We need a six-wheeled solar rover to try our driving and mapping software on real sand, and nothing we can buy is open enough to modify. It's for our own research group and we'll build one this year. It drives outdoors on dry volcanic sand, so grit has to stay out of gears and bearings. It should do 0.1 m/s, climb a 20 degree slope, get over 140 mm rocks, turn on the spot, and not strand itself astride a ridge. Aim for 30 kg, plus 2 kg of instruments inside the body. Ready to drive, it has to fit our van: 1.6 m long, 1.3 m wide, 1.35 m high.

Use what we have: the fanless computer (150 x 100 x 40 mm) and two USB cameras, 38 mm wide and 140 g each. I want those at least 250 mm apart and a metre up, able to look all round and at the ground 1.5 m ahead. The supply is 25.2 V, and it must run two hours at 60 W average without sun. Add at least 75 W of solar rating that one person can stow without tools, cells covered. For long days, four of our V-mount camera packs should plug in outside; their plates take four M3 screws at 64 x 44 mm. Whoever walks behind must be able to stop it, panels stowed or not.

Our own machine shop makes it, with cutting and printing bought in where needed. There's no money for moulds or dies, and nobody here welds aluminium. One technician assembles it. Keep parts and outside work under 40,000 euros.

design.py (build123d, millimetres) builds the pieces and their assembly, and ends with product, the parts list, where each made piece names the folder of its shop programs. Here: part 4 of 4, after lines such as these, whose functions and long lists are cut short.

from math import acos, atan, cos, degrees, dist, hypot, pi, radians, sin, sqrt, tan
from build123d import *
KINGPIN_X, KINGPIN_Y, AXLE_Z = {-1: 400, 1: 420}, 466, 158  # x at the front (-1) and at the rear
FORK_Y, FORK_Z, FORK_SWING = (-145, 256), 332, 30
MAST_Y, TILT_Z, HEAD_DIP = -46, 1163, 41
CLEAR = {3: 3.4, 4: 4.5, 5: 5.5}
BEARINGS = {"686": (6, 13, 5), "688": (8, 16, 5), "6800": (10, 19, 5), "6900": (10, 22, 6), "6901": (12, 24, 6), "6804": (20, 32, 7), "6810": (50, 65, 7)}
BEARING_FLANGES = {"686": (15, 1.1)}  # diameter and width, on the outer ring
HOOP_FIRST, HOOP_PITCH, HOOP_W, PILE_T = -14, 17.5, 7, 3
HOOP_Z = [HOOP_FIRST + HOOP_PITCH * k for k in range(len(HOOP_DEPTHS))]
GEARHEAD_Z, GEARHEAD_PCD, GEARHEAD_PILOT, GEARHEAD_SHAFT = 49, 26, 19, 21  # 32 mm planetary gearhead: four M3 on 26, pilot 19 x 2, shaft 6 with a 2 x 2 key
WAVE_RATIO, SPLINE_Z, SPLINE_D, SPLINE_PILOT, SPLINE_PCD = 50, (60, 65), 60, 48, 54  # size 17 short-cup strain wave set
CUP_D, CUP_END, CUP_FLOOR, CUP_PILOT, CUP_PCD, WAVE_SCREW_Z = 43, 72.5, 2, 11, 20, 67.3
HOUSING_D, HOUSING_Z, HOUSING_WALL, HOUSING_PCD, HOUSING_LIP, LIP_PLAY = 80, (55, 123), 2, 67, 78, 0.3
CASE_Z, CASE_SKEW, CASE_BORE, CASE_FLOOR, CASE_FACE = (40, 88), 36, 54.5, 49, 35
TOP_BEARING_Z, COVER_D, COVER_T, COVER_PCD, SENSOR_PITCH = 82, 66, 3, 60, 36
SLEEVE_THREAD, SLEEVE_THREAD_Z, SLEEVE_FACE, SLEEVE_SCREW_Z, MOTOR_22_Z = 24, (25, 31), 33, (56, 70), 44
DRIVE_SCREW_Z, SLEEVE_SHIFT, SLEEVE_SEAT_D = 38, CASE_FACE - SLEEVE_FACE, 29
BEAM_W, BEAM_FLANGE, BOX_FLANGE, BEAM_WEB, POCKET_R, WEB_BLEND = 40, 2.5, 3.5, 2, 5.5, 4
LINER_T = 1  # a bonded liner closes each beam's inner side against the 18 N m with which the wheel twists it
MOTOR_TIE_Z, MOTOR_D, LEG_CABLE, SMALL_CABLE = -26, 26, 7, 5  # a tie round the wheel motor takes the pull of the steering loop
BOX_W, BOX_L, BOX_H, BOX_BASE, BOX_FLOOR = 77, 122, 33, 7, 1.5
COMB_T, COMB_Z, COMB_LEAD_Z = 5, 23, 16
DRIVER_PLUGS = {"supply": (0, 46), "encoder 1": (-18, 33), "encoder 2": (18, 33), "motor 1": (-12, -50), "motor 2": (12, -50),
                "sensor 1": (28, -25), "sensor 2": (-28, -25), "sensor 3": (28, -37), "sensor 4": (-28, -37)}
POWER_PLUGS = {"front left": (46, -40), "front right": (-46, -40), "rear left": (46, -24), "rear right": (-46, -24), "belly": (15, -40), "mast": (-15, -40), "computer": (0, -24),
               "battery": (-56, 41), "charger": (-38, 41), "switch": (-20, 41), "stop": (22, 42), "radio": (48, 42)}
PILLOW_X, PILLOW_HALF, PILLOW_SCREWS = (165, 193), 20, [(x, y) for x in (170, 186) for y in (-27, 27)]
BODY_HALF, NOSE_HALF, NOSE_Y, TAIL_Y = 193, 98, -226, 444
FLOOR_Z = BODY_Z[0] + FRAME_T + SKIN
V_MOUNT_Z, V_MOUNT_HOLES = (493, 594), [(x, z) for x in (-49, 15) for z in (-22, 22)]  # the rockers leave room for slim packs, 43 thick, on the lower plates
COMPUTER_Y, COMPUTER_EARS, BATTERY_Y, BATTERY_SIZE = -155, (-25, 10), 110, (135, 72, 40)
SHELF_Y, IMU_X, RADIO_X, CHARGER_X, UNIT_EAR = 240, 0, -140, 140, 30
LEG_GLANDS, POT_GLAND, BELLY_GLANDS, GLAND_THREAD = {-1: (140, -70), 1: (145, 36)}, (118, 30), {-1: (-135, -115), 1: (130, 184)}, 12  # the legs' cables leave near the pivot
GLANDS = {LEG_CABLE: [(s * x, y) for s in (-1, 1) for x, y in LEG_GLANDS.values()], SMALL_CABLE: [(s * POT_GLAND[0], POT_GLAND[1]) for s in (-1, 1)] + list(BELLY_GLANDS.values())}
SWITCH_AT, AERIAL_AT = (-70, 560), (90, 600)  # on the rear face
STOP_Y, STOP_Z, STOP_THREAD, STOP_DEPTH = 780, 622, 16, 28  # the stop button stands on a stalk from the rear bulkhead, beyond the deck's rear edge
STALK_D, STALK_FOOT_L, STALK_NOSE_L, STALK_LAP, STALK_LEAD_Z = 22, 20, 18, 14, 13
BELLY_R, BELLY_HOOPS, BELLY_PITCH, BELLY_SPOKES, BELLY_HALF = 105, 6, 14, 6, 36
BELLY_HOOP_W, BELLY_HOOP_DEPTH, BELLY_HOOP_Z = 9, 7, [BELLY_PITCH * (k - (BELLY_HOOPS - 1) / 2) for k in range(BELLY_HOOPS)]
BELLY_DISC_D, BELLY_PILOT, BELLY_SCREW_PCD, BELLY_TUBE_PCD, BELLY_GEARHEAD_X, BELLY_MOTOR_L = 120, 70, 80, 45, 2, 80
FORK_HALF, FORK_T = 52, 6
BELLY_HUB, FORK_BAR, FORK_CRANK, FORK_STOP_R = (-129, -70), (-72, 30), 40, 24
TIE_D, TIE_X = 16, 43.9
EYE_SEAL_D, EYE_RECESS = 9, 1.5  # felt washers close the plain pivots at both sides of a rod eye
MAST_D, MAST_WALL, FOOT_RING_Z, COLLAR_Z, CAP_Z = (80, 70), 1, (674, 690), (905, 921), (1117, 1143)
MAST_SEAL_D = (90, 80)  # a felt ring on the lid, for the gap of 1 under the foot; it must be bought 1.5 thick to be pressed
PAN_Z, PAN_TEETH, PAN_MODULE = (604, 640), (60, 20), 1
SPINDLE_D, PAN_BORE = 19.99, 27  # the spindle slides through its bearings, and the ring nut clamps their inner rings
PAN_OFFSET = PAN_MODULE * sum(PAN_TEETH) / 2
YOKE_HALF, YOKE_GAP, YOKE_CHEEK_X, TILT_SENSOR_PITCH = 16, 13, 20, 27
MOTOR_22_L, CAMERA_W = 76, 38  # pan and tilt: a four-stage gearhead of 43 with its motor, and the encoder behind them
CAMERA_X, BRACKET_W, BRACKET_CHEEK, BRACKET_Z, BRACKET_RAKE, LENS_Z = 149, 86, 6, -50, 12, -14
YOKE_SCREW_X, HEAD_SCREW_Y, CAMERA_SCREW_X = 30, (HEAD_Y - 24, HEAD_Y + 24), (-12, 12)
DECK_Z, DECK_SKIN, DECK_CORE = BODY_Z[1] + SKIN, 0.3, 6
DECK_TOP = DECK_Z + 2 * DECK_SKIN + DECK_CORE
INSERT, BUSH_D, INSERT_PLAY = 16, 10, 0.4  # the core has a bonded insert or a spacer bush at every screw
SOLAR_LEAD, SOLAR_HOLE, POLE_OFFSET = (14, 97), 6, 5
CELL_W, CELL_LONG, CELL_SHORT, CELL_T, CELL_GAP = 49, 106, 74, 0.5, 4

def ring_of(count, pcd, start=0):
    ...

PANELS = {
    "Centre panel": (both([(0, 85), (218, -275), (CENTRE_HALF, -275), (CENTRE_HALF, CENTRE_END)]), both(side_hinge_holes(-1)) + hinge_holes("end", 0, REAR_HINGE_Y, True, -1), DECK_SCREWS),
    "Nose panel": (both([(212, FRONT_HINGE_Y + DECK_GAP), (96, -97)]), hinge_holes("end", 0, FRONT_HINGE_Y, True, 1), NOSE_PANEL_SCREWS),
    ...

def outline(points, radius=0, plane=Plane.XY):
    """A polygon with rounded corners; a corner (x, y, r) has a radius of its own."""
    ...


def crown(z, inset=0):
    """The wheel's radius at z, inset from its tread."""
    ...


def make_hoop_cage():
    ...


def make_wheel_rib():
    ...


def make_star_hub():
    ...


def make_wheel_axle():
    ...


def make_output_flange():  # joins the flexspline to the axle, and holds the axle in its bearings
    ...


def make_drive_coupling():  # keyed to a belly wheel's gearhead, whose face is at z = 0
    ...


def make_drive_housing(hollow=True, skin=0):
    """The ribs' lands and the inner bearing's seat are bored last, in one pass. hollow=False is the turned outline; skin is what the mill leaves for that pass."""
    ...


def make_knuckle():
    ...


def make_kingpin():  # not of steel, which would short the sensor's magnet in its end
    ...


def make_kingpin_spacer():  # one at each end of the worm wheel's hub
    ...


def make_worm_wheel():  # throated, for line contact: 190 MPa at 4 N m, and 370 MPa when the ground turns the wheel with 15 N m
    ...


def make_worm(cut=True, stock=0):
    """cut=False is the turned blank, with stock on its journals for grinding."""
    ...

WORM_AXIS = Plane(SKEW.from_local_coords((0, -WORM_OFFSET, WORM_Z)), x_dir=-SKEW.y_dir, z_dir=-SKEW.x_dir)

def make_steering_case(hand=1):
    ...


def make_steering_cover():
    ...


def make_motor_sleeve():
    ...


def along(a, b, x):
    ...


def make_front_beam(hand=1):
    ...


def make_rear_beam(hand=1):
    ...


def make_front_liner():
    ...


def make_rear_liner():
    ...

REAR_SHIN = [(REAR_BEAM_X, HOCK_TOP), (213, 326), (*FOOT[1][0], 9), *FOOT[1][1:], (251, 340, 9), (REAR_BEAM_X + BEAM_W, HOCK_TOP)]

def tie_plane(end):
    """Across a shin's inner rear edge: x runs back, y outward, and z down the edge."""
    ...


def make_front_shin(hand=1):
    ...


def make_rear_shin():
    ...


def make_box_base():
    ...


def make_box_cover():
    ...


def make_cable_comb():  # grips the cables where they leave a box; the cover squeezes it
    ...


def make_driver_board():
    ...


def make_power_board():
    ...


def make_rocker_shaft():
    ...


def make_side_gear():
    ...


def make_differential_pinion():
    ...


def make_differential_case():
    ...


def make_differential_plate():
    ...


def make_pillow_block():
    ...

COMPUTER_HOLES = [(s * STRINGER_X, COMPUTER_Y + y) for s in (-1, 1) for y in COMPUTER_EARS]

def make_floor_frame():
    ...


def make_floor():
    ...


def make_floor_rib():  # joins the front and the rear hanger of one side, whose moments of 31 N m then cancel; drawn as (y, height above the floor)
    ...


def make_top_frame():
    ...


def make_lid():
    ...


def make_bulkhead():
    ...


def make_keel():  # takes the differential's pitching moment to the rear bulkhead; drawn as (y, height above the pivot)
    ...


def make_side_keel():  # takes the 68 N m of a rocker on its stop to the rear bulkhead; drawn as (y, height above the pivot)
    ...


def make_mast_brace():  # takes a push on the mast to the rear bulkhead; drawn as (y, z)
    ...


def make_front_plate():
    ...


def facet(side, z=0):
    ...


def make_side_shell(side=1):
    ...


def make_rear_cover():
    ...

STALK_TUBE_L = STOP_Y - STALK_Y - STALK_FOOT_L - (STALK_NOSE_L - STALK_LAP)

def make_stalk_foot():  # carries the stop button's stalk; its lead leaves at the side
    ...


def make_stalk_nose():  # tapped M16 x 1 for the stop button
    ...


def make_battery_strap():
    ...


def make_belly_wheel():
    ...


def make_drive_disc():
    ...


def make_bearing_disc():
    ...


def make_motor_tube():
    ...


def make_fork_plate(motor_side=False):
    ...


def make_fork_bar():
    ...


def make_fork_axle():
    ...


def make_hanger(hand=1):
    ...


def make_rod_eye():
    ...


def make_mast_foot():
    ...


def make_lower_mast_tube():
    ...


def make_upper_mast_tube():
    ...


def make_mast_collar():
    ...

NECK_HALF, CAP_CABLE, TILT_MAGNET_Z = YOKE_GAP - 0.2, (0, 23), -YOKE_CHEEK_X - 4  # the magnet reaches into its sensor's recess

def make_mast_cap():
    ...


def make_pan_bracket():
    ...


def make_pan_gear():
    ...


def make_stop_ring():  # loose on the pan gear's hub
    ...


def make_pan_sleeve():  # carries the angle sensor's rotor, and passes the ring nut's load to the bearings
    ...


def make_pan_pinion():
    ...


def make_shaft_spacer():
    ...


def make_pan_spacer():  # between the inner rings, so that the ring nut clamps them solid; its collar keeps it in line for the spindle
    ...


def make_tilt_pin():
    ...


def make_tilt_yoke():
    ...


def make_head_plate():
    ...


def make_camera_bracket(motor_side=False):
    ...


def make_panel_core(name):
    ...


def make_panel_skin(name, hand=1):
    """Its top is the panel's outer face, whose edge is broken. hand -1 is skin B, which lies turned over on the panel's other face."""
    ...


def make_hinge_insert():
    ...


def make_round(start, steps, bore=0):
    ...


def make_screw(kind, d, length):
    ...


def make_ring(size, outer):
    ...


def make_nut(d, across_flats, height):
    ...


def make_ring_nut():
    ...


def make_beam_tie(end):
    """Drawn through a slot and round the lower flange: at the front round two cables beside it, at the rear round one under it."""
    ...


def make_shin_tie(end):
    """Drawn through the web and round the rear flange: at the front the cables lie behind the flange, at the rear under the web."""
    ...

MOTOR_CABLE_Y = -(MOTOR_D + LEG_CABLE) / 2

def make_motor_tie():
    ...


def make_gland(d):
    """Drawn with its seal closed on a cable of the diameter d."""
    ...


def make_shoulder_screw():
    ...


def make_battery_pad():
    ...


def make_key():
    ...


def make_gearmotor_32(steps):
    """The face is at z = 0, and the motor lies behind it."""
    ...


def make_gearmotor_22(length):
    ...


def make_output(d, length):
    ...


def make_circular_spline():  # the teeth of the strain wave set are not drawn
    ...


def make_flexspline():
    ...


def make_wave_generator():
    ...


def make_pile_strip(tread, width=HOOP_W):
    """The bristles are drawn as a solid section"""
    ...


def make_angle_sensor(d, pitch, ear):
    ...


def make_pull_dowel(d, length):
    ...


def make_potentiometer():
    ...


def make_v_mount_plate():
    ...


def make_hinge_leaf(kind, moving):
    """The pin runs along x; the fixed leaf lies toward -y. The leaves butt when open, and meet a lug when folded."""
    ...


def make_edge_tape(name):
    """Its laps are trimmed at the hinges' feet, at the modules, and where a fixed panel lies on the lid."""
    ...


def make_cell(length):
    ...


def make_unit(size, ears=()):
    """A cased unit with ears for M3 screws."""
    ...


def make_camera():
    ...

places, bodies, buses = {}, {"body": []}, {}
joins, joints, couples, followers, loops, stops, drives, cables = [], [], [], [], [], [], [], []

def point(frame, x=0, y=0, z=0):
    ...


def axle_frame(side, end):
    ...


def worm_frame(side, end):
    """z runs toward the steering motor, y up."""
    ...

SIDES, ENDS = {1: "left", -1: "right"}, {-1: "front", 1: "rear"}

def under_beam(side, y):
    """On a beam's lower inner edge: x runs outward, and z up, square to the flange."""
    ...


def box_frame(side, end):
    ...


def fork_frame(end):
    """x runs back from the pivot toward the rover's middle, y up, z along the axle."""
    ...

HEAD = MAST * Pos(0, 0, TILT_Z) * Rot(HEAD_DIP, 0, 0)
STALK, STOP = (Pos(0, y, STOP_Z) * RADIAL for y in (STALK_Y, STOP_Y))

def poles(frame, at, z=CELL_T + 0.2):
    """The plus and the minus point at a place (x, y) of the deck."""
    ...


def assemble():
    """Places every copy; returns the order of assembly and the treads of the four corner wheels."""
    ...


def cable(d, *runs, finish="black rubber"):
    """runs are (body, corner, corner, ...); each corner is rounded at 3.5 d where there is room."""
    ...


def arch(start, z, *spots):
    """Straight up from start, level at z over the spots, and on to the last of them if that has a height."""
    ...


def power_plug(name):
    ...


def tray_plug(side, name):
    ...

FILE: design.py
def leg_cables(side, end):
    """On every leg the wheel is on channel 1 of the box, and the steering on channel 2."""
    name, rocker, box = f"{ENDS[end]} {SIDES[side]}", f"{SIDES[side]} rocker", box_frame(side, end)
    out = lambda *points: [(side * x, y, z) for x, y, z in points]
    plug = lambda key, z=16: point(box, *DRIVER_PLUGS[key], z)
    behind = lambda key, y, z=COMB_Z: point(box, DRIVER_PLUGS[key][0], y, z)
    over_board = lambda key, y: [plug(key), behind(key, DRIVER_PLUGS[key][1] + (16 if y > 0 else -22)), behind(key, y)]
    over_parts = lambda key, y: [plug(key), *[behind(key, at, BOX_H - 5) for at in (DRIVER_PLUGS[key][1] - 22, -28)], behind(key, -50), behind(key, y)]
    tied = lambda x, y, *zs: out(*[point(tie_plane(end).location, x, y, z) for z in zs])
    x, y, axle, knuckle = KINGPIN_X[end], end * KINGPIN_Y, axle_frame(side, end), f"{name} knuckle"
    sag = 70 if end < 0 else 104  # the rear loop
    loop = [(rocker, *out((x - 116, y, sag))), (knuckle, *out((x - 64, y, sag)), *[point(axle, 0, MOTOR_CABLE_Y, z) for z in (-62, MOTOR_TIE_Z + 10)])]
    cable(1.5, (knuckle, *[point(axle, *p) for p in ((0, MOTOR_CABLE_Y, MOTOR_TIE_Z + 10), (0, MOTOR_CABLE_Y, -8), (13, -12, -8), (13, -12, -44), (10.5, -9.5, -55))]), finish="red plastic")  # the cores, back from the end of the sheath
    steering = [point(worm_frame(side, end), z=MOTOR_22_Z + SLEEVE_SHIFT + 96 + k) for k in (24, 0)]
    sensor = out((x - 60, y - end * 8, 266), (x - 14, y, 255))
    gland = LEG_GLANDS[end]
    if end < 0:
        feed = arch(power_plug(name), 505, (side * 66, 280), (side * 95, 180), (side * 95, -20), *out((*gland, 372)))
        cable(LEG_CABLE, ("body", *feed), (rocker, *out((195, -165, 366), (218, -178, 440)), behind("supply", 104), behind("supply", 54)))
        cable(1.5, (rocker, behind("supply", 54), plug("supply", COMB_Z), plug("supply")))  # the cores, from the end of the sheath
        trunk = lambda z, *ys: [point(under_beam(side, y), -4.5, 0, z) for y in ys]
        cable(LEG_CABLE, (rocker, *over_board("encoder 1", 86), *out((222, -190, 424), (222, -176, 366)), *trunk(4, -205, -340), *out((233, -380, 317)), *tied(5.7, 5.4, -24, 32)), *loop)
        across_beam = [point(box, 14, 100, 7), point(box, -48, 92, 7)] if side > 0 else out((208, -220, 425))  # on the left it passes under the other two
        cable(SMALL_CABLE, (rocker, *over_board("encoder 2", 76), *across_beam, *out((210, -196, 372)), *trunk(10.5, -215, -318), *out((220, -350, 350), (214, -366, 290)), *steering))
        down = [*out((298, -425, 345)), *tied(-1.8, 20.8, -22, 10), *tied(-4, 38, 28)] if side > 0 else [*out((212, -420, 350), (222, -392, 296)), *tied(20, 10, -40), *tied(6.9, 12, -14, 10), *tied(16, 34, 26)]
        cable(SMALL_CABLE, (rocker, *over_board("sensor 1", -92), *down, *sensor))
        for key, reach, joint, colour in (("motor 1", 100, trunk(9, -360), "red"), ("motor 2", 82, trunk(14, -345), "blue")):
            cable(3, (rocker, plug(key, 12), behind(key, -reach, 19), point(box, -side * 36, -reach, 10), *joint), finish=f"{colour} plastic")
    else:
        feed = arch(power_plug(name), 505, (side * 120, 300), *out((*gland, 366)))
        under_flange = [point(under_beam(side, at), (BEAM_W + LINER_T) / 2, 0, -LEG_CABLE / 2 - 0.1) for at in (175, 312)]
        cable(LEG_CABLE, ("body", *feed), (rocker, *out((205, 110, 366)), *under_flange, *out((240, 375, 335), (254, 460, 268), (217, 549, 274)), *over_parts("supply", -118)[::-1]))
        wheel_x, steering_x = (-5.5, -12) if side > 0 else (-16.5, -10)  # side by side in the tie, as they leave the box
        below = lambda key: (behind(key, 0)[0], 536 if key == "sensor 1" else 542, along(*REAR_SHIN[1:3], abs(behind(key, 0)[0])) - 7)
        cable(LEG_CABLE, (rocker, *over_parts("encoder 1", -90), below("encoder 1"), *tied(wheel_x, -3.6, -16, 22)), *loop)
        cable(SMALL_CABLE, (rocker, *over_parts("encoder 2", -90), below("encoder 2"), *tied(steering_x, -2.6, -16, 12), *out((286, 506, 218), (248, 440, 218)), *steering))
        down = [below("sensor 1"), *tied(-17.5, -2.6, -16, 16), *out((292, 462, 240), (308, 464, 268))] if side > 0 else [*out((266, 538, 342), (274, 512, 324)), *tied(-5.2, 6.7, -14, 10), *tied(-30, 42, 24)]
        cable(SMALL_CABLE, (rocker, plug("sensor 1"), behind("sensor 1", -45), behind("sensor 1", -90), *down, *sensor))
        for n, colour in ((1, "red"), (2, "blue")):
            cable(3, (rocker, plug(f"motor {n}", COMB_LEAD_Z), behind(f"motor {n}", -70, COMB_LEAD_Z), behind(f"encoder {n}", -86)), finish=f"{colour} plastic")


def body_cables():
    lead = lambda d, *points, **words: cable(d, ("body", *points), **words)
    back = lambda x, *points: [(x, COMPUTER_Y + 50, 480), (x, COMPUTER_Y + 80, 480), *points]
    radio, charger = lambda y: (RADIO_X, SHELF_Y + y, FLOOR_Z + 20), lambda x, y: (CHARGER_X + x, SHELF_Y + y, FLOOR_Z + 28)
    lead(6, *arch((-50, BATTERY_Y + 24, FLOOR_Z + BATTERY_SIZE[2]), 530, power_plug("battery")), finish="red plastic")
    lead(4, *arch(charger(0, 30), 545, (45, 285), (45, 330), power_plug("charger")), finish="red plastic")
    lead(6, *[(SWITCH_AT[0], TAIL_Y - depth, SWITCH_AT[1]) for depth in (24, 60)], (*power_plug("switch")[:2], 510), power_plug("switch"))
    lead(3, point(STOP, z=-STOP_DEPTH), *[point(STALK, x, 0, STALK_LEAD_Z) for x in (0, POWER_PLUGS["stop"][0] + 8)], (*power_plug("stop")[:2], 570), power_plug("stop"))
    lead(3, *arch(radio(25), AERIAL_AT[1], (RADIO_X, 330), (AERIAL_AT[0], 380)), (AERIAL_AT[0], TAIL_Y - 9, AERIAL_AT[1]))
    lead(4, *arch(radio(0), 535, (RADIO_X, 340), power_plug("radio")))
    lead(5, *back(25, (25, -20, 540), (25, 310, 540), (*power_plug("computer")[:2], 540), power_plug("computer")))
    lead(4, *back(-60, (-60, -20, 528), (-60, 20, 528), (*radio(-25)[:2], 528), radio(-25)))
    lead(4, *back(-22, (-22, -20, 515), (-22, 20, 515), (IMU_X, SHELF_Y, 515), (IMU_X, SHELF_Y, FLOOR_Z + 22)))
    for s, pad, colour in zip((1, -1), poles(Pos(0, 0, DECK_TOP), SOLAR_LEAD), ("red", "black")):
        lead(1.8, *arch(charger(s * POLE_OFFSET, 8), 600, (SOLAR_LEAD[0] + s, SOLAR_LEAD[1], DECK_TOP + 6)), pad, finish=f"{colour} plastic")
    for side, key in ((1, "belly"), (-1, "mast")):
        lead(7, *arch(power_plug(key), 518, (side * 24, 280), tray_plug(side, "supply")))
        for n in (1, 2):  # the encoder's cores join the sleeve of their motor's lead
            lead(3, *arch(tray_plug(side, f"encoder {n}"), 492, tray_plug(side, f"motor {n}")[:2]))
        x, y = POT_GLAND
        lead(SMALL_CABLE, *arch(tray_plug(side, "sensor 1"), 496, (side * x, y, 416)), (side * (PILLOW_X[0] - 9), 13, 416))
        for k, z in enumerate(V_MOUNT_Z):
            high, port = 555 + 10 * k, charger(side * 10, 12 * k - 30)
            lead(4, point(facet(side, z).location, 42), point(facet(side, z).location, 42, 0, -35), (side * 150, -25, high), (side * 150, 160, high), (*port[:2], high), port)
    for end, key in ((-1, "motor 1"), (1, "motor 2")):
        (x, y), fork = BELLY_GLANDS[end], fork_frame(end)
        feed = arch(tray_plug(1, key), 545, *([(-45, 25), (-70, -30)] if end < 0 else []), (x, y, 370))
        cable(SMALL_CABLE, ("body", *feed), (f"{ENDS[end]} fork", point(fork, -30, -25, -112), point(fork, -80, 0, -104), *[point(fork, *BELLY_HUB, BELLY_GEARHEAD_X - BELLY_MOTOR_L - k) for k in (26, 0)]))
    lead(4, *arch(tray_plug(-1, "motor 1"), 505, (-40, 30), (-30, -20), (PAN_OFFSET, MAST_Y, PAN_Z[1] - 84)))
    lead(3, *arch(tray_plug(-1, "sensor 3"), 552, (-45, 25), (-45, MAST_Y)), *[(x, MAST_Y, PAN_Z[0] - 5) for x in (-45, -19)])


def mast_cables():
    """Four leads rise through the spindle, and twist over the mast's length. They are drawn in upward, by JST GH plugs of 4.2 x 8 to 4.2 x 10."""
    feeds = [[(x, COMPUTER_Y + 50, 480), (x, COMPUTER_Y + 85, 480)] for x in (10, -10)]
    feeds += [arch(tray_plug(-1, "motor 2"), 536, (-35, 30), (-25, -20)), arch(tray_plug(-1, "sensor 4"), 524, (-55, 30), (-35, -25))]
    tails = [[(s * 70, 52, -20), (s * CAMERA_X, 44, -20), (s * CAMERA_X, 12, -20)] for s in (1, -1)]
    tails += [[(60, 38, -6), (124, 36, 0), (124, 4, 0)], [(-55, 40, -6), (-55, 0, 0), (-YOKE_CHEEK_X - 10, 0, 0)]]
    for d, feed, tail_points, (x, y) in zip((4, 4, 4, 3), feeds, tails, ((2.2, -2.2), (-2.2, -2.2), (2.2, 2.2), (-2.2, 2.2))):
        hole = (x, MAST_Y + CAP_CABLE[1] + y)
        cable(d, ("body", *feed, (x, MAST_Y + y, 540), (x, MAST_Y + y, 700)), ("mast", (*hole, 1100), (*hole, CAP_Z[1] + 16)), ("head", *[point(HEAD, *p) for p in tail_points]), finish="light grey plastic")


def lay_cables():
    for side in SIDES:
        for end in ENDS:
            leg_cables(side, end)
    body_cables()
    mast_cables()


def copies(name, piece):
    return [place * piece for place in places[name]]


if __name__ == "__main__":
    order, treads = assemble()
    lay_cables()
    assembly = Compound(children=[
        *copies("Hoop cage", make_hoop_cage()),  # Hoop cage
        *copies("Wheel rib", make_wheel_rib()),  # Wheel rib
        *copies("Star hub", make_star_hub()),  # Star hub
        *copies("Wheel axle", make_wheel_axle()),  # Wheel axle
        *copies("Output flange", make_output_flange()),  # Output flange
        *copies("Drive coupling", make_drive_coupling()),  # Drive coupling
        *copies("Drive housing", make_drive_housing()),  # Drive housing
        *copies("Knuckle", make_knuckle()),  # Knuckle
        *copies("Kingpin", make_kingpin()),  # Kingpin
        *copies("Kingpin spacer", make_kingpin_spacer()),  # Kingpin spacer
        *copies("Worm", make_worm()),  # Worm
        *copies("Steering case A", make_steering_case(1)),  # Steering case A
        *copies("Steering case B", make_steering_case(-1)),  # Steering case B
        *copies("Steering cover", make_steering_cover()),  # Steering cover
        *copies("Motor sleeve", make_motor_sleeve()),  # Motor sleeve
        *copies("Front beam left", make_front_beam(1)),  # Front beam left
        *copies("Front beam right", make_front_beam(-1)),  # Front beam right
        *copies("Rear beam left", make_rear_beam(1)),  # Rear beam left
        *copies("Rear beam right", make_rear_beam(-1)),  # Rear beam right
        *copies("Front liner", make_front_liner()),  # Front liner
        *copies("Rear liner", make_rear_liner()),  # Rear liner
        *copies("Front shin left", make_front_shin(1)),  # Front shin left
        *copies("Front shin right", make_front_shin(-1)),  # Front shin right
        *copies("Rear shin", make_rear_shin()),  # Rear shin
        *copies("Box base", make_box_base()),  # Box base
        *copies("Box cover", make_box_cover()),  # Box cover
        *copies("Cable comb", make_cable_comb()),  # Cable comb
        *copies("Driver board", make_driver_board()),  # Driver board
        *copies("Belly driver board", make_driver_board()),  # Belly driver board
        *copies("Mast driver board", make_driver_board()),  # Mast driver board
        *copies("Power board", make_power_board()),  # Power board
        *copies("Rocker shaft", make_rocker_shaft()),  # Rocker shaft
        *copies("Side gear", make_side_gear()),  # Side gear
        *copies("Differential pinion", make_differential_pinion()),  # Differential pinion
        *copies("Differential case", make_differential_case()),  # Differential case
        *copies("Differential plate", make_differential_plate()),  # Differential plate
        *copies("Pillow block", make_pillow_block()),  # Pillow block
        *copies("Floor frame", make_floor_frame()),  # Floor frame
        *copies("Floor", make_floor()),  # Floor
        *copies("Floor rib", make_floor_rib()),  # Floor rib
        *copies("Top frame", make_top_frame()),  # Top frame
        *copies("Lid", make_lid()),  # Lid
        *copies("Bulkhead", make_bulkhead()),  # Bulkhead
        *copies("Keel", make_keel()),  # Keel
        *copies("Side keel", make_side_keel()),  # Side keel
        *copies("Mast brace", make_mast_brace()),  # Mast brace
        *copies("Front plate", make_front_plate()),  # Front plate
        *copies("Side shell left", make_side_shell(1)),  # Side shell left
        *copies("Side shell right", make_side_shell(-1)),  # Side shell right
        *copies("Rear cover", make_rear_cover()),  # Rear cover
        *copies("Battery strap", make_battery_strap()),  # Battery strap
        *copies("Belly wheel", make_belly_wheel()),  # Belly wheel
        *copies("Drive disc", make_drive_disc()),  # Drive disc
        *copies("Bearing disc", make_bearing_disc()),  # Bearing disc
        *copies("Motor tube", make_motor_tube()),  # Motor tube
        *copies("Fork plate", make_fork_plate()),  # Fork plate
        *copies("Fork plate motor side", make_fork_plate(True)),  # Fork plate motor side
        *copies("Fork bar", make_fork_bar()),  # Fork bar
        *copies("Fork axle", make_fork_axle()),  # Fork axle
        *copies("Hanger A", make_hanger(1)),  # Hanger A
        *copies("Hanger B", make_hanger(-1)),  # Hanger B
        *copies("Rod eye", make_rod_eye()),  # Rod eye
        *copies("Mast foot", make_mast_foot()),  # Mast foot
        *copies("Lower mast tube", make_lower_mast_tube()),  # Lower mast tube
        *copies("Upper mast tube", make_upper_mast_tube()),  # Upper mast tube
        *copies("Mast collar", make_mast_collar()),  # Mast collar
        *copies("Mast cap", make_mast_cap()),  # Mast cap
        *copies("Pan bracket", make_pan_bracket()),  # Pan bracket
        *copies("Pan gear", make_pan_gear()),  # Pan gear
        *copies("Pan pinion", make_pan_pinion()),  # Pan pinion
        *copies("Stop ring", make_stop_ring()),  # Stop ring
        *copies("Pan sleeve", make_pan_sleeve()),  # Pan sleeve
        *copies("Shaft spacer", make_shaft_spacer()),  # Shaft spacer
        *copies("Pan spacer", make_pan_spacer()),  # Pan spacer
        *copies("Tilt pin", make_tilt_pin()),  # Tilt pin
        *copies("Tilt yoke", make_tilt_yoke()),  # Tilt yoke
        *copies("Head plate", make_head_plate()),  # Head plate
        *copies("Camera bracket", make_camera_bracket()),  # Camera bracket
        *copies("Camera bracket motor side", make_camera_bracket(True)),  # Camera bracket motor side
        *copies("Stalk foot", make_stalk_foot()),  # Stalk foot
        *copies("Stalk nose", make_stalk_nose()),  # Stalk nose
        *copies("Centre panel core", make_panel_core("Centre panel")),  # Centre panel core
        *copies("Centre panel skin", make_panel_skin("Centre panel")),  # Centre panel skin
        *copies("Centre panel skin B", make_panel_skin("Centre panel", -1)),  # Centre panel skin B
        *copies("Nose panel core", make_panel_core("Nose panel")),  # Nose panel core
        *copies("Nose panel skin", make_panel_skin("Nose panel")),  # Nose panel skin
        *copies("Front leaf core", make_panel_core("Front leaf")),  # Front leaf core
        *copies("Front leaf skin", make_panel_skin("Front leaf")),  # Front leaf skin
        *copies("Rear leaf core", make_panel_core("Rear leaf")),  # Rear leaf core
        *copies("Rear leaf skin", make_panel_skin("Rear leaf")),  # Rear leaf skin
        *copies("Side leaf core", make_panel_core("Side leaf")),  # Side leaf core
        *copies("Side leaf skin", make_panel_skin("Side leaf")),  # Side leaf skin
        *copies("Side leaf skin B", make_panel_skin("Side leaf", -1)),  # Side leaf skin B
        *copies("Wing core", make_panel_core("Wing")),  # Wing core
        *copies("Wing skin", make_panel_skin("Wing")),  # Wing skin
        *copies("Wing skin B", make_panel_skin("Wing", -1)),  # Wing skin B
        *copies("Hinge insert", make_hinge_insert()),  # Hinge insert
        *copies("Button screw M3x5, thread lock", make_screw("ISO7380", 3, 5)),  # Button screw M3x5, thread lock
        *copies("Button screw M3x6, thread lock", make_screw("ISO7380", 3, 6)),  # Button screw M3x6, thread lock
        *copies("Button screw M3x8, thread lock", make_screw("ISO7380", 3, 8)),  # Button screw M3x8, thread lock
        *copies("Button screw M3x12", make_screw("ISO7380", 3, 12)),  # Button screw M3x12
        *copies("Button screw M3x14", make_screw("ISO7380", 3, 14)),  # Button screw M3x14
        *copies("Button screw M4x10, thread lock", make_screw("ISO7380", 4, 10)),  # Button screw M4x10, thread lock
        *copies("Button screw M4x16", make_screw("ISO7380", 4, 16)),  # Button screw M4x16
        *copies("Cap screw M3x8, thread lock", make_screw("ISO4762", 3, 8)),  # Cap screw M3x8, thread lock
        *copies("Cap screw M3x10, thread lock", make_screw("ISO4762", 3, 10)),  # Cap screw M3x10, thread lock
        *copies("Cap screw M3x12", make_screw("ISO4762", 3, 12)),  # Cap screw M3x12
        *copies("Cap screw M3x12, thread lock", make_screw("ISO4762", 3, 12)),  # Cap screw M3x12, thread lock
        *copies("Cap screw M3x16", make_screw("ISO4762", 3, 16)),  # Cap screw M3x16
        *copies("Cap screw M3x20", make_screw("ISO4762", 3, 20)),  # Cap screw M3x20
        *copies("Cap screw M4x10", make_screw("ISO4762", 4, 10)),  # Cap screw M4x10
        *copies("Cap screw M4x12", make_screw("ISO4762", 4, 12)),  # Cap screw M4x12
        *copies("Cap screw M4x14", make_screw("ISO4762", 4, 14)),  # Cap screw M4x14
        *copies("Cap screw M4x18", make_screw("ISO4762", 4, 18)),  # Cap screw M4x18
        *copies("Cap screw M4x40", make_screw("ISO4762", 4, 40)),  # Cap screw M4x40
        *copies("Cap screw M5x20", make_screw("ISO4762", 5, 20)),  # Cap screw M5x20
        *copies("Cap screw M5x40", make_screw("ISO4762", 5, 40)),  # Cap screw M5x40
        *copies("Countersunk screw M3x10", make_screw("ISO10642", 3, 10)),  # Countersunk screw M3x10
        *copies("Countersunk screw M3x12", make_screw("ISO10642", 3, 12)),  # Countersunk screw M3x12
        *copies("Countersunk screw M3x16", make_screw("ISO10642", 3, 16)),  # Countersunk screw M3x16
        *copies("Set screw M3x3, thread lock", make_screw("ISO4026", 3, 3)),  # Set screw M3x3, thread lock

        *copies("Set screw M3x4, thread lock", make_screw("ISO4026", 3, 4)),  # Set screw M3x4, thread lock
        *copies("Set screw M3x6, thread lock", make_screw("ISO4026", 3, 6)),  # Set screw M3x6, thread lock
        *copies("Set screw M4x4, thread lock", make_screw("ISO4026", 4, 4)),  # Set screw M4x4, thread lock
        *copies("Set screw M4x6, thread lock", make_screw("ISO4026", 4, 6)),  # Set screw M4x6, thread lock
        *copies("Tapping screw", make_screw("TAPPING", 2.9, 9.5)),  # Tapping screw
        *copies("Dowel 4x10", make_round(0, [(4, 10)])),  # Dowel 4x10
        *copies("Dowel 4x14", make_round(0, [(4, 14)])),  # Dowel 4x14
        *copies("Dowel 4x20", make_round(0, [(4, 20)])),  # Dowel 4x20
        *copies("Dowel 4x30", make_round(0, [(4, 30)])),  # Dowel 4x30
        *copies("Dowel 6x16", make_round(0, [(6, 16)])),  # Dowel 6x16
        *copies("Dowel 6x20", make_round(0, [(6, 20)])),  # Dowel 6x20
        *copies("Dowel 6x50", make_pull_dowel(6, 50)),  # Dowel 6x50
        *copies("Dowel 8x24", make_round(0, [(8, 24)])),  # Dowel 8x24
        *copies("Dowel 8x50", make_round(0, [(8, 50)])),  # Dowel 8x50
        *copies("Bearing 686 outer ring", make_ring("686", True)),  # Bearing 686 outer ring
        *copies("Bearing 686 inner ring", make_ring("686", False)),  # Bearing 686 inner ring
        *copies("Bearing 688 outer ring", make_ring("688", True)),  # Bearing 688 outer ring
        *copies("Bearing 688 inner ring", make_ring("688", False)),  # Bearing 688 inner ring
        *copies("Bearing 6800 outer ring", make_ring("6800", True)),  # Bearing 6800 outer ring
        *copies("Bearing 6800 inner ring", make_ring("6800", False)),  # Bearing 6800 inner ring
        *copies("Bearing 6900 outer ring", make_ring("6900", True)),  # Bearing 6900 outer ring
        *copies("Bearing 6900 inner ring", make_ring("6900", False)),  # Bearing 6900 inner ring
        *copies("Bearing 6901 outer ring", make_ring("6901", True)),  # Bearing 6901 outer ring
        *copies("Bearing 6901 inner ring", make_ring("6901", False)),  # Bearing 6901 inner ring
        *copies("Bearing 6804 outer ring", make_ring("6804", True)),  # Bearing 6804 outer ring
        *copies("Bearing 6804 inner ring", make_ring("6804", False)),  # Bearing 6804 inner ring
        *copies("Bearing 6810 outer ring", make_ring("6810", True)),  # Bearing 6810 outer ring
        *copies("Bearing 6810 inner ring", make_ring("6810", False)),  # Bearing 6810 inner ring
        *copies("Crank nut", make_nut(5, 8, 2.7)),  # Crank nut
        *copies("Kingpin nut, thread lock", make_nut(10, 16, 5)),  # Kingpin nut, thread lock
        *copies("Sensor magnet", make_round(0, [(6, 3)])),  # Sensor magnet
        *copies("Standoff", make_round(0, [(4.2, 8)], 3)),  # Standoff
        *copies("Clinch nut", make_round(-0.9, [(4.2, 0), (6.3, 1.5)], 3)),  # Clinch nut
        *copies("Deck bush", make_round(0, [(BUSH_D, DECK_CORE)], CLEAR[3])),  # Deck bush
        *copies("Ring nut, thread lock", make_ring_nut()),  # Ring nut, thread lock
        *copies("Key", make_key()),  # Key
        *copies("Worm wheel", make_worm_wheel()),  # Worm wheel
        *copies("Shoulder screw", make_shoulder_screw()),  # Shoulder screw
        *copies("Shaft seal", make_round(0, [(24.1, 5)], 15)),  # Shaft seal
        *copies("Mast seal", make_round(0, [(MAST_SEAL_D[0], FOOT_RING_Z[0] - DECK_Z)], MAST_SEAL_D[1])),  # Mast seal
        *copies("Eye seal", make_round(0, [(EYE_SEAL_D, FORK_HALF - TIE_X - TIE_D / 2 + EYE_RECESS)], 6)),  # Eye seal
        *copies("Cable gland 7", make_gland(LEG_CABLE)),  # Cable gland 7
        *copies("Cable gland 5", make_gland(SMALL_CABLE)),  # Cable gland 5
        *copies("Gland nut", make_nut(GLAND_THREAD, 17, 5)),  # Gland nut
        *copies("Deck grommet", make_round(-1, [(7.5, 0), (SOLAR_HOLE, DECK_TOP - DECK_Z), (9, DECK_TOP - DECK_Z + 1)], 4)),  # Deck grommet
        *copies("Blanking plug", make_round(-3.5, [(7, -HOUSING_WALL - 0.2), (6, 0), (9, 1)])),  # Blanking plug
        *copies("Cable bush", make_round(-1.5, [(17.5, 0), (16, 4), (19, 5.5)], 12)),  # Cable bush
        *copies("Battery pad", make_battery_pad()),  # Battery pad
        *copies("Battery stop", make_round(0, [(12, 6)])),  # Battery stop
        *copies("Front cable tie", make_beam_tie(-1)),  # Front cable tie
        *copies("Rear cable tie", make_beam_tie(1)),  # Rear cable tie
        *copies("Front shin tie", make_shin_tie(-1)),  # Front shin tie
        *copies("Rear shin tie", make_shin_tie(1)),  # Rear shin tie
        *copies("Motor tie", make_motor_tie()),  # Motor tie
        *copies("Tie tube", make_round(8, [(TIE_D, FORK_Y[1] - FORK_Y[0] - 8)], TIE_D - 2)),  # Tie tube
        *copies("Stalk tube", make_round(0, [(STALK_D, STALK_TUBE_L)], STALK_D - 2)),  # Stalk tube
        *copies("Pile strip 1", make_pile_strip(crown(HOOP_Z[0]))),  # Pile strip 1
        *copies("Pile strip 2", make_pile_strip(crown(HOOP_Z[1]))),  # Pile strip 2
        *copies("Pile strip 3", make_pile_strip(crown(HOOP_Z[2]))),  # Pile strip 3
        *copies("Pile strip 4", make_pile_strip(crown(HOOP_Z[3]))),  # Pile strip 4
        *copies("Pile strip 5", make_pile_strip(crown(HOOP_Z[4]))),  # Pile strip 5
        *copies("Pile strip 6", make_pile_strip(crown(HOOP_Z[5]))),  # Pile strip 6
        *copies("Pile strip 7", make_pile_strip(crown(HOOP_Z[6]))),  # Pile strip 7
        *copies("Pile strip 8", make_pile_strip(crown(HOOP_Z[7]))),  # Pile strip 8
        *copies("Pile strip 9", make_pile_strip(crown(HOOP_Z[8]))),  # Pile strip 9
        *copies("Pile strip 10", make_pile_strip(crown(HOOP_Z[9]))),  # Pile strip 10
        *copies("Belly pile strip", make_pile_strip(BELLY_R, BELLY_HOOP_W)),  # Belly pile strip
        *copies("Wheel gearmotor", make_gearmotor_32([-124, (30, -104), (MOTOR_D, -50), (32, 0)])),  # Wheel gearmotor
        *copies("Wheel gearmotor output", make_output(6, GEARHEAD_SHAFT)),  # Wheel gearmotor output
        *copies("Circular spline", make_circular_spline()),  # Circular spline
        *copies("Flexspline", make_flexspline()),  # Flexspline
        *copies("Wave generator", make_wave_generator()),  # Wave generator
        *copies("Belly gearmotor", make_gearmotor_32([-BELLY_MOTOR_L, (24, -48), (32, 0)])),  # Belly gearmotor
        *copies("Belly gearmotor output", make_output(6, GEARHEAD_SHAFT)),  # Belly gearmotor output
        *copies("Steering gearmotor", make_gearmotor_22(88)),  # Steering gearmotor
        *copies("Steering gearmotor output", make_output(4, 14)),  # Steering gearmotor output
        *copies("Pan gearmotor", make_gearmotor_22(MOTOR_22_L)),  # Pan gearmotor
        *copies("Pan gearmotor output", make_output(4, 14)),  # Pan gearmotor output
        *copies("Tilt gearmotor", make_gearmotor_22(MOTOR_22_L)),  # Tilt gearmotor
        *copies("Tilt gearmotor output", make_output(4, 14)),  # Tilt gearmotor output
        *copies("Steering sensor", make_angle_sensor(30, SENSOR_PITCH, 12)),  # Steering sensor
        *copies("Tilt sensor", make_angle_sensor(20, TILT_SENSOR_PITCH, 8)),  # Tilt sensor
        *copies("Rocker potentiometer", make_potentiometer()),  # Rocker potentiometer
        *copies("Rocker potentiometer rotor", make_round(-9, [(28, -0.5)], 21.96)),  # Rocker potentiometer rotor
        *copies("Pan angle sensor", make_potentiometer()),  # Pan angle sensor
        *copies("Pan angle sensor rotor", make_round(-9, [(28, -0.5)], 21.96)),  # Pan angle sensor rotor
        *copies("V-mount plate", make_v_mount_plate()),  # V-mount plate
        *copies("Side hinge fixed leaf", make_hinge_leaf("side", False)),  # Side hinge fixed leaf
        *copies("Side hinge moving leaf", make_hinge_leaf("side", True)),  # Side hinge moving leaf
        *copies("End hinge fixed leaf", make_hinge_leaf("end", False)),  # End hinge fixed leaf
        *copies("End hinge moving leaf", make_hinge_leaf("end", True)),  # End hinge moving leaf
        *copies("Wing hinge fixed leaf", make_hinge_leaf("wing", False)),  # Wing hinge fixed leaf
        *copies("Wing hinge moving leaf", make_hinge_leaf("wing", True)),  # Wing hinge moving leaf
        *copies("Centre panel edge tape", make_edge_tape("Centre panel")),  # Centre panel edge tape
        *copies("Nose panel edge tape", make_edge_tape("Nose panel")),  # Nose panel edge tape
        *copies("Front leaf edge tape", make_edge_tape("Front leaf")),  # Front leaf edge tape
        *copies("Rear leaf edge tape", make_edge_tape("Rear leaf")),  # Rear leaf edge tape
        *copies("Side leaf edge tape", make_edge_tape("Side leaf")),  # Side leaf edge tape
        *copies("Wing edge tape", make_edge_tape("Wing")),  # Wing edge tape
        *copies("Solar cell long", make_cell(CELL_LONG)),  # Solar cell long
        *copies("Solar cell short", make_cell(CELL_SHORT)),  # Solar cell short
        *copies("Camera", make_camera()),  # Camera
        *copies("Computer", make_unit((150, 100, 40), [(x, y - COMPUTER_Y) for x, y in COMPUTER_HOLES])),  # Computer
        *copies("Battery", make_unit(BATTERY_SIZE)),  # Battery
        *copies("Inertial unit", make_unit((46, 40, 22), [(-UNIT_EAR, 0), (UNIT_EAR, 0)])),  # Inertial unit
        *copies("Radio modem", make_unit((48, 70, 20), [(-UNIT_EAR, 0), (UNIT_EAR, 0)])),  # Radio modem
        *copies("Solar charger", make_unit((48, 80, 28), [(-UNIT_EAR, 0), (UNIT_EAR, 0)])),  # Solar charger
        *copies("Main switch", make_round(-24, [(11, -8), (12, 0), (17, 3), (4, 18)])),  # Main switch
        *copies("Main switch nut", make_nut(12, 15, 2.5)),  # Main switch nut
        *copies("Stop button", make_round(-STOP_DEPTH, [(14.5, -12), (STOP_THREAD, 0), (22, 8), (30, 17)])),  # Stop button
        *copies("Aerial", make_round(-9, [(6.35, 0), (10, 12), (8, 50)])),  # Aerial
        *copies("Aerial nut", make_nut(6.35, 8, 2.2)),  # Aerial nut
    ])

    ALUMINIUM, SHEET, STAINLESS = "aluminium 6061-T6", "aluminium 5052-H32", "stainless steel 303"
    WHEEL_MOTOR = "DC motor 24 V 20 W, 26 mm, with 32 mm planetary gearhead 18:1, keyed shaft and encoder"
    STRAIN_WAVE = "strain wave reducer, short-cup component set, size 17, 50:1"
    BELLY_MOTOR = "DC motor 24 V 11 W, 24 mm, with 32 mm planetary gearhead 411:1, keyed shaft and encoder"
    STEERING_MOTOR = "DC motor 24 V 6 W with 22 mm planetary gearhead 53:1 and encoder"
    PAN_MOTOR = "DC motor 24 V 4 W with 22 mm planetary gearhead 370:1 and encoder"
    TILT_MOTOR = "DC motor 24 V 3 W with 22 mm planetary gearhead 690:1 and encoder"
    POTENTIOMETER = "hollow-shaft potentiometer 10k, 22 mm bore"
    PAN_SENSOR = "hollow-shaft absolute magnetic encoder, 360 degrees without stops, analogue output 5 V, 22 mm bore"
    WING_HINGE_NAME = "aluminium torque hinge 120 mm, 2.5 N m, raised pin, with stops"
    PILE = "self-adhesive pile strip, {} wide and 3 high, cut to length"
    MODULE = "ETFE-laminated solar module {} x 49, 18 V {} W, with blocking diode"

    def made(folder, material, finish="aluminium", **words):
        return {"folder": folder, "material": material, "finish": finish, **words}

    def bought(name, finish, grams, **words):
        return {"bought": name, "finish": finish, "grams": grams, **words}

    def sealed(size):
        kind = "flanged ball bearing F" if size in BEARING_FLANGES else "ball bearing "
        return {"bought": "{}{}-2RS, {} x {} x {}".format(kind, size, *BEARINGS[size]), "finish": "steel", "material": "bearing steel 100Cr6"}

    def thread(male, d, pitch, z0, z1, at=(0, 0)):
        return {"male": male, "d": d, "pitch": pitch, "from": [*at, z0], "to": [*at, z1]}

    def sleeve_thread(hand):
        ends = [point(WORM_AXIS.location, z=z) for z in (CASE_FACE, 22 + SLEEVE_SHIFT)]
        return [{"male": False, "d": SLEEVE_THREAD, "pitch": 1, **{word: [x, hand * y, z] for word, (x, y, z) in zip(("from", "to"), ends)}}]

    gearhead_threads = [thread(False, 3, 0.5, 0, -6, at) for at in ring_of(4, GEARHEAD_PCD, 45)]
    steer = lambda angle: {f"{end} {side} steering": angle if end == "front" else -angle for end in ENDS.values() for side in SIDES.values()}
    product = {
        "name": "Micro6 six-wheeled planetary rover prototype",
        "yearly": 1,
        "pieces": {
            "Hoop cage": made("hoop_cage", "PA12", "#3c3c3a plastic"),
            "Wheel rib": made("wheel_rib", "aluminium 7075-T6"),
            "Star hub": made("star_hub", "aluminium 7075-T6"),
            "Wheel axle": made("wheel_axle", "aluminium 7075-T6"),
            "Output flange": made("output_flange", "aluminium 7075-T6"),
            "Drive coupling": made("drive_coupling", "alloy steel 42CrMo4", "blackened steel"),
            "Drive housing": made("drive_housing", ALUMINIUM),
            "Knuckle": made("knuckle", ALUMINIUM),
            "Kingpin": made("kingpin", "aluminium 7075-T6"),
            "Kingpin spacer": made("kingpin_spacer", ALUMINIUM),
            "Worm": made("worm", "alloy steel 42CrMo4", "steel"),
            "Steering case A": made("steering_case_a", ALUMINIUM, threads=sleeve_thread(1)),
            "Steering case B": made("steering_case_b", ALUMINIUM, threads=sleeve_thread(-1)),
            "Steering cover": made("steering_cover", ALUMINIUM),
            "Motor sleeve": made("motor_sleeve", ALUMINIUM, "black paint", threads=[thread(True, SLEEVE_THREAD, 1, *SLEEVE_THREAD_Z)]),
            "Front beam left": made("front_beam_left", ALUMINIUM),
            "Front beam right": made("front_beam_right", ALUMINIUM),
            "Rear beam left": made("rear_beam_left", ALUMINIUM),
            "Rear beam right": made("rear_beam_right", ALUMINIUM),
            "Front liner": made("front_liner", SHEET),
            "Rear liner": made("rear_liner", SHEET),
            "Front shin left": made("front_shin_left", ALUMINIUM),
            "Front shin right": made("front_shin_right", ALUMINIUM),
            "Rear shin": made("rear_shin", ALUMINIUM),
            "Box base": made("box_base", ALUMINIUM),
            "Box cover": made("box_cover", SHEET),
            "Cable comb": made("cable_comb", "rubber EPDM", "black rubber"),
            "Driver board": made("driver_board", "FR4", "green"),
            "Belly driver board": made("belly_driver_board", "FR4", "green"),
            "Mast driver board": made("mast_driver_board", "FR4", "green"),
            "Power board": made("power_board", "FR4", "green"),
            "Rocker shaft": made("rocker_shaft", "alloy steel 42CrMo4", "blackened steel"),
            "Side gear": made("side_gear", "alloy steel 42CrMo4", "blackened steel"),
            "Differential pinion": made("differential_pinion", "alloy steel 42CrMo4", "blackened steel"),
            "Differential case": made("differential_case", ALUMINIUM),
            "Differential plate": made("differential_plate", ALUMINIUM),
            "Pillow block": made("pillow_block", ALUMINIUM),
            "Floor frame": made("floor_frame", ALUMINIUM),
            "Floor": made("floor", SHEET),
            "Floor rib": made("floor_rib", ALUMINIUM),
            "Top frame": made("top_frame", ALUMINIUM),
            "Lid": made("lid", SHEET),
            "Bulkhead": made("bulkhead", ALUMINIUM),
            "Keel": made("keel", ALUMINIUM),
            "Side keel": made("side_keel", ALUMINIUM),
            "Mast brace": made("mast_brace", ALUMINIUM),
            "Front plate": made("front_plate", SHEET),
            "Side shell left": made("side_shell_left", SHEET),
            "Side shell right": made("side_shell_right", SHEET),
            "Rear cover": made("rear_cover", SHEET),
            "Battery strap": made("battery_strap", SHEET),
            "Belly wheel": made("belly_wheel", "PA12", "#3c3c3a plastic"),
            "Drive disc": made("drive_disc", "aluminium 7075-T6"),
            "Bearing disc": made("bearing_disc", ALUMINIUM),
            "Motor tube": made("motor_tube", ALUMINIUM),
            "Fork plate": made("fork_plate", ALUMINIUM),
            "Fork plate motor side": made("fork_plate_motor_side", ALUMINIUM),
            "Fork bar": made("fork_bar", ALUMINIUM),
            "Fork axle": made("fork_axle", "aluminium 7075-T6"),
            "Hanger A": made("hanger_a", ALUMINIUM),
            "Hanger B": made("hanger_b", ALUMINIUM),
            "Rod eye": made("rod_eye", ALUMINIUM),
            "Mast foot": made("mast_foot", ALUMINIUM),
            "Lower mast tube": made("lower_mast_tube", ALUMINIUM),
            "Upper mast tube": made("upper_mast_tube", ALUMINIUM),
            "Mast collar": made("mast_collar", ALUMINIUM),
            "Mast cap": made("mast_cap", ALUMINIUM),
            "Pan bracket": made("pan_bracket", ALUMINIUM),
            "Pan gear": made("pan_gear", "aluminium 7075-T6"),
            "Pan pinion": made("pan_pinion", STAINLESS, "stainless steel"),
            "Stop ring": made("stop_ring", SHEET),
            "Pan sleeve": made("pan_sleeve", STAINLESS, "stainless steel"),
            "Shaft spacer": made("shaft_spacer", STAINLESS, "stainless steel"),
            "Pan spacer": made("pan_spacer", ALUMINIUM),
            "Tilt pin": made("tilt_pin", STAINLESS, "stainless steel"),
            "Tilt yoke": made("tilt_yoke", ALUMINIUM, threads=[{"male": False, "d": SLEEVE_THREAD, "pitch": 1, "from": [SLEEVE_FACE, 0, 0], "to": [22, 0, 0]}]),
            "Head plate": made("head_plate", ALUMINIUM),
            "Camera bracket": made("camera_bracket", ALUMINIUM),
            "Camera bracket motor side": made("camera_bracket_motor_side", ALUMINIUM),
            "Stalk foot": made("stalk_foot", ALUMINIUM),
            "Stalk nose": made("stalk_nose", ALUMINIUM, threads=[thread(False, STOP_THREAD, 1, 0, -STALK_NOSE_L)]),
            "Centre panel core": made("centre_panel_core", "foam", "light grey plastic"),
            "Centre panel skin": made("centre_panel_skin", SHEET, "white paint"),
            "Centre panel skin B": made("centre_panel_skin_b", SHEET, "white paint"),
            "Nose panel core": made("nose_panel_core", "foam", "light grey plastic"),
            "Nose panel skin": made("nose_panel_skin", SHEET, "white paint"),
            "Front leaf core": made("front_leaf_core", "foam", "light grey plastic"),
            "Front leaf skin": made("front_leaf_skin", SHEET, "white paint"),
            "Rear leaf core": made("rear_leaf_core", "foam", "light grey plastic"),
            "Rear leaf skin": made("rear_leaf_skin", SHEET, "white paint"),
            "Side leaf core": made("side_leaf_core", "foam", "light grey plastic"),
            "Side leaf skin": made("side_leaf_skin", SHEET, "white paint"),
            "Side leaf skin B": made("side_leaf_skin_b", SHEET, "white paint"),
            "Wing core": made("wing_core", "foam", "light grey plastic"),
            "Wing skin": made("wing_skin", SHEET, "white paint"),
            "Wing skin B": made("wing_skin_b", SHEET, "white paint"),
            "Hinge insert": made("hinge_insert", ALUMINIUM),
            "Button screw M3x5, thread lock": {"bought": "ISO7380 M3x5", "finish": "stainless steel"},
            "Button screw M3x6, thread lock": {"bought": "ISO7380 M3x6", "finish": "stainless steel"},
            "Button screw M3x8, thread lock": {"bought": "ISO7380 M3x8", "finish": "stainless steel"},
            "Button screw M3x12": {"bought": "ISO7380 M3x12", "finish": "stainless steel"},
            "Button screw M3x14": {"bought": "ISO7380 M3x14", "finish": "stainless steel"},
            "Button screw M4x10, thread lock": {"bought": "ISO7380 M4x10", "finish": "stainless steel"},
            "Button screw M4x16": {"bought": "ISO7380 M4x16", "finish": "stainless steel"},
            "Cap screw M3x8, thread lock": {"bought": "ISO4762 M3x8"},
            "Cap screw M3x10, thread lock": {"bought": "ISO4762 M3x10"},
            "Cap screw M3x12": {"bought": "ISO4762 M3x12"},
            "Cap screw M3x12, thread lock": {"bought": "ISO4762 M3x12"},
            "Cap screw M3x16": {"bought": "ISO4762 M3x16"},
            "Cap screw M3x20": {"bought": "ISO4762 M3x20"},
            "Cap screw M4x10": {"bought": "ISO4762 M4x10"},
            "Cap screw M4x12": {"bought": "ISO4762 M4x12"},
            "Cap screw M4x14": {"bought": "ISO4762 M4x14"},
            "Cap screw M4x18": {"bought": "ISO4762 M4x18"},
            "Cap screw M4x40": {"bought": "ISO4762 M4x40"},
            "Cap screw M5x20": {"bought": "ISO4762 M5x20"},
            "Cap screw M5x40": {"bought": "ISO4762 M5x40"},
            "Countersunk screw M3x10": {"bought": "ISO10642 M3x10"},
            "Countersunk screw M3x12": {"bought": "ISO10642 M3x12"},
            "Countersunk screw M3x16": {"bought": "ISO10642 M3x16"},
            "Set screw M3x3, thread lock": {"bought": "ISO4026 M3x3"},
            "Set screw M3x4, thread lock": {"bought": "ISO4026 M3x4"},
            "Set screw M3x6, thread lock": {"bought": "ISO4026 M3x6"},
            "Set screw M4x4, thread lock": {"bought": "ISO4026 M4x4"},
            "Set screw M4x6, thread lock": {"bought": "ISO4026 M4x6"},
            "Tapping screw": {"bought": "TAPPING 2.9x9.5"},
            "Dowel 4x10": bought("hardened dowel pin ISO 8734 4 m6 x 10", "steel", 1),
            "Dowel 4x14": bought("hardened dowel pin ISO 8734 4 m6 x 14", "steel", 1.4),
            "Dowel 4x20": bought("hardened dowel pin ISO 8734 4 m6 x 20", "steel", 2),
            "Dowel 4x30": bought("hardened dowel pin ISO 8734 4 m6 x 30", "steel", 3),
            "Dowel 6x16": bought("hardened dowel pin ISO 8734 6 m6 x 16", "steel", 3.5),
            "Dowel 6x20": bought("hardened dowel pin ISO 8734 6 m6 x 20", "steel", 4.4),
            "Dowel 6x50": bought("hardened pull dowel ISO 8735 6 m6 x 50, with M4 thread", "steel", 10.4),
            "Dowel 8x24": bought("hardened dowel pin ISO 8734 8 m6 x 24", "steel", 9.5),
            "Dowel 8x50": bought("hardened dowel pin ISO 8734 8 m6 x 50", "steel", 19.7),
            "Bearing 686 outer ring": sealed("686"),
            "Bearing 686 inner ring": sealed("686"),
            "Bearing 688 outer ring": sealed("688"),
            "Bearing 688 inner ring": sealed("688"),
            "Bearing 6800 outer ring": sealed("6800"),
            "Bearing 6800 inner ring": sealed("6800"),
            "Bearing 6900 outer ring": sealed("6900"),
            "Bearing 6900 inner ring": sealed("6900"),
            "Bearing 6901 outer ring": sealed("6901"),
            "Bearing 6901 inner ring": sealed("6901"),
            "Bearing 6804 outer ring": sealed("6804"),
            "Bearing 6804 inner ring": sealed("6804"),
            "Bearing 6810 outer ring": bought("ball bearing 6810-2RS, 50 x 65 x 7", "steel", 32),
            "Bearing 6810 inner ring": bought("ball bearing 6810-2RS, 50 x 65 x 7", "steel", 20),
            "Crank nut": {"bought": "ISO4035 M5"},
            "Kingpin nut, thread lock": {"bought": "ISO4035 M10x1", "finish": "stainless steel"},
            "Sensor magnet": bought("diametrically magnetised disc magnet 6 x 3, NdFeB N35, nickel-plated", "chrome", 0.6),
            "Standoff": {"bought": "STANDOFF M3x8"},
            "Clinch nut": {"bought": "CLINCH M3"},
            "Deck bush": bought("aluminium spacer 10 x 3.4 x 6", "aluminium", 1.1, material=ALUMINIUM),
            "Ring nut, thread lock": bought("ring nut KM4, M20x1", "steel", 19, threads=[thread(False, 20, 1, 0, 6)]),
            "Key": bought("parallel key DIN 6885 A 4x4x14", "steel", 2),
            "Worm wheel": bought("throated worm wheel CuSn12, module 1.25, 40 teeth, for a single-start worm of 17.5, bore 12 H7 with keyway", "bronze", 128, material="phosphor bronze"),
            "Shoulder screw": bought("hex socket head shoulder screw ISO 7379, 6 x 16, M5", "blackened steel", 7, threads=[thread(True, 5, 0.8, 0, -9.5)]),
            "Shaft seal": bought("rotary shaft seal TC 15x24x5", "black rubber", 3, material="rubber NBR"),
            "Mast seal": bought("self-adhesive felt ring 90 x 80 x 1", "light grey plastic", 0.3, material="felt"),
            "Eye seal": bought("self-adhesive felt washer 9 x 6 x 2, fitted at 1.6", "light grey plastic", 0.02, material="felt"),
            **{f"Cable gland {d}": bought("polyamide cable gland M12x1.5, clamping 3.5 to 7", "black plastic", 3.2, material="PA6", threads=[thread(True, GLAND_THREAD, 1.5, 0, -8)]) for d in GLANDS},
            "Gland nut": bought("polyamide lock nut M12x1.5", "black plastic", 0.8, material="PA6", threads=[thread(False, GLAND_THREAD, 1.5, 0, 5)]),
            "Deck grommet": bought("rubber grommet 4 x 6, for a wall of 7", "black rubber", 0.3, material="rubber EPDM"),
            "Blanking plug": bought("rubber blanking grommet for a 6 mm hole", "black rubber", 0.2, material="rubber EPDM"),
            "Cable bush": bought("split rubber grommet 12 x 16", "black rubber", 1, material="rubber EPDM"),
            "Battery pad": bought("self-adhesive foam strip 30 x 3", "black rubber", 2, material="foam"),
            "Battery stop": bought("self-adhesive rubber bumper 12 x 6", "black rubber", 1, material="rubber EPDM"),
            **{tie: bought("cable tie 4 x 150", "white plastic", 0.7, material="PA6", flexible=True) for tie in ("Front cable tie", "Rear cable tie", "Front shin tie", "Rear shin tie", "Motor tie")},
            "Tie tube": bought("carbon fibre tube 16 x 14", "black plastic", 28),
            "Stalk tube": bought("carbon fibre tube 22 x 20", "black plastic", 46),
            **{f"Pile strip {k + 1}": bought(PILE.format(HOOP_W), "#3c3c3a plastic", round(2 * pi * crown(z) * 0.004, 1), material="felt") for k, z in enumerate(HOOP_Z)},
            "Belly pile strip": bought(PILE.format(BELLY_HOOP_W), "#3c3c3a plastic", 3.3, material="felt"),
            "Wheel gearmotor": bought(WHEEL_MOTOR, "black paint", 300, threads=gearhead_threads),
            "Wheel gearmotor output": bought(WHEEL_MOTOR, "steel", 6),
            "Circular spline": bought(STRAIN_WAVE, "steel", 50),
            "Flexspline": bought(STRAIN_WAVE, "steel", 16),
            "Wave generator": bought(STRAIN_WAVE, "steel", 36, threads=[{"male": False, "d": 3, "pitch": 0.5, "from": [0, 6, WAVE_SCREW_Z], "to": [0, 3, WAVE_SCREW_Z]}]),
            "Belly gearmotor": bought(BELLY_MOTOR, "black paint", 240, threads=gearhead_threads),
            "Belly gearmotor output": bought(BELLY_MOTOR, "steel", 6),
            "Steering gearmotor": bought(STEERING_MOTOR, "steel", 135),
            "Steering gearmotor output": bought(STEERING_MOTOR, "steel", 2),
            "Pan gearmotor": bought(PAN_MOTOR, "steel", 120),
            "Pan gearmotor output": bought(PAN_MOTOR, "steel", 2),
            "Tilt gearmotor": bought(TILT_MOTOR, "steel", 120),
            "Tilt gearmotor output": bought(TILT_MOTOR, "steel", 2),
            "Steering sensor": bought("absolute angle sensor for a diametric magnet, 5 V, analogue output", "aluminium", 14),
            "Tilt sensor": bought("absolute angle sensor 20 mm for a diametric magnet, 5 V, analogue output", "aluminium", 7),
            "Rocker potentiometer": bought(POTENTIOMETER, "black plastic", 14),
            "Rocker potentiometer rotor": bought(POTENTIOMETER, "black plastic", 4),
            "Pan angle sensor": bought(PAN_SENSOR, "black plastic", 14),
            "Pan angle sensor rotor": bought(PAN_SENSOR, "black plastic", 4),
            "V-mount plate": bought("V-mount battery plate 14.4 V", "black plastic", 110),
            "Side hinge fixed leaf": bought("stainless stop hinge 70 mm, raised pin", "steel", 50),
            "Side hinge moving leaf": bought("stainless stop hinge 70 mm, raised pin", "steel", 43),
            "End hinge fixed leaf": bought("black stop hinge 100 mm, raised pin", "black paint", 31, material=ALUMINIUM),
            "End hinge moving leaf": bought("black stop hinge 100 mm, raised pin", "black paint", 28, material=ALUMINIUM),
            "Wing hinge fixed leaf": bought(WING_HINGE_NAME, "aluminium", 28),
            "Wing hinge moving leaf": bought(WING_HINGE_NAME, "aluminium", 25),
            **{f"{name} edge tape": bought("self-adhesive aluminium foil tape 12 x 0.1, cut to length", "aluminium", round(0.0032 * outline(points).wire().length, 1), material="aluminium 1050-H14", flexible=True) for name, (points, _, _) in PANELS.items()},
            "Solar cell long": bought(MODULE.format(CELL_LONG, 0.9), "#25254a paint", 4),
            "Solar cell short": bought(MODULE.format(CELL_SHORT, 0.6), "#25254a paint", 2.8),
            "Camera": bought("USB camera 5 V 1.5 W with JST GH socket and C-mount lens", "black paint", 140, threads=[thread(False, 3, 0.5, BRACKET_Z + 3, BRACKET_Z + 10, (x, 0)) for x in CAMERA_SCREW_X]),
            "Computer": bought("fanless computer 12 V 12 W", "black paint", 480),
            "Battery": bought("lithium-ion battery pack 25.2 V 6 Ah, 151 Wh, with protection board and thermistor", "blue plastic", 740),
            "Inertial unit": bought("inertial measurement unit 5 V", "#d9701e paint", 55),
            "Radio modem": bought("radio modem 2.4 GHz 5 V with remote stop contact", "dark grey paint", 70),
            "Solar charger": bought("buck-boost charger, solar and V-mount inputs 10 to 70 V, output 29.4 V 3 A", "black paint", 110),
            "Main switch": bought("main toggle switch 32 V 20 A", "steel", 22, threads=[thread(True, 12, 0.75, 0, -8)]),
            "Main switch nut": bought("panel nut M12x0.75", "steel", 2, threads=[thread(False, 12, 0.75, 0, 2.5)]),
            "Stop button": bought("emergency stop button 16 mm, break contact 30 V 2 A", "red plastic", 25, threads=[thread(True, STOP_THREAD, 1, 0, -12)]),
            "Aerial": bought("stub aerial 2.4 GHz on SMA bulkhead socket", "black plastic", 10, threads=[thread(True, 6.35, 0.7, 0, -9)]),
            "Aerial nut": bought("SMA panel nut 1/4-36", "brass", 0.4, threads=[thread(False, 6.35, 0.7, 0, 2.2)]),
        },
        "bodies": bodies,
        "joins": joins,
        "joints": joints,
        "stops": stops,
        "loops": loops,
        "couples": couples,
        "followers": followers,
        "drives": drives,
        "tools": [{"on": "Floor-1", "at": [0, 190, FLOOR_Z], "payload_kg": 2}],
        "rolls": {"along": [0, -1, 0], "wheels": treads},
        # Supply: a 25.2 V 6 Ah pack (20 A), topped up by the charger (3 A) from the solar deck and the V-mount plates; main switch and 15 A fuse on the power board.
        #   Solar deck 18 V 4.7 A, 22 V open: 104 laminated modules in parallel, each behind its own diode, so that shade or a crack costs only the modules that it touches.
        #   Motor rail 25.2 V 12 A, through a relay and a soft-start transistor in series (3.5 A inrush); the stop button and the radio's stop contact open both,
        #   the transistor within 1 ms.
        #   12 V 2 A for the drivers' logic and the computer, which feeds the cameras and the inertial unit by USB; 5 V 1 A for the radio.
        # A six-core cable (motor rail behind its own 3 A fuse, 12 V, RS-485) reaches each driver board, which makes 5 V for its encoders and sensors. A gland clamps each
        # cable where it leaves the floor; its JST XH housing is pushed on after threading. Each bridge is limited to its own drive's peak torque:
        #   Leg boxes: channel 1, wheel motor 1.64 A, and channel 2, steering motor 0.43 A, each with its encoder by a sleeved cable; input 1, the steering sensor.
        #     A relay, whose contact the live motor rail holds open, shorts the wheel motor when the rail goes dead.
        #   Left tray board: both belly motors, 0.78 A. Right tray board: pan motor 0.13 A and pan angle sensor, and through the mast tilt motor 0.16 A and tilt sensor.
        #   Each tray board also reads its side's rocker potentiometer.
        "cables": cables,
        "order": order,
        "show": [
            {"move": {"roll": 290, "front belly wheel": 158, "rear belly wheel": 158, "tilt": -40}, "seconds": 2},
            {"move": {**steer(50), "pan": 100, "front fork": 25}, "seconds": 1.5},
            {"move": {**steer(-50), "pan": -100, "front fork": -25}, "seconds": 2},
            {"move": {**steer(0), "pan": 0, "tilt": 0, "front fork": 0}, "seconds": 1.5},
        ],
        "tolerances": {"Knuckle": {"features": [{"at": [SPLINE_PILOT / 2, 0, SPLINE_Z[0] - 1.5], "size": "H6"}, {"at": [GEARHEAD_PILOT / 2, 0, GEARHEAD_Z + 1], "size": "H6"}]},
                       "Drive housing": {"features": [{"at": [*ring_of(4, SPLINE_D, 45)[0], sum(SPLINE_Z) / 2], "size": "JS6"}]},
                       "Mast foot": {"features": [{"at": [SPINDLE_D / 2, 0, sum(PAN_Z) / 2], "size": "h6"}]},
                       "together": [["Front beam left", "Rear beam left"], ["Front beam right", "Rear beam right"], ["Front beam left", "Rocker shaft"], ["Front beam right", "Rocker shaft"],
                                    ["Side gear", "Rocker shaft"], ["Output flange", "Wheel axle"], ["Drive coupling", "Drive disc"]]},
        "carries": [{"on": ["Floor-1"], "newtons": 20}],
        "spec": {"grams": 30000, "volts": 25.2, "watts": 60, "run_hours": 2},
    }
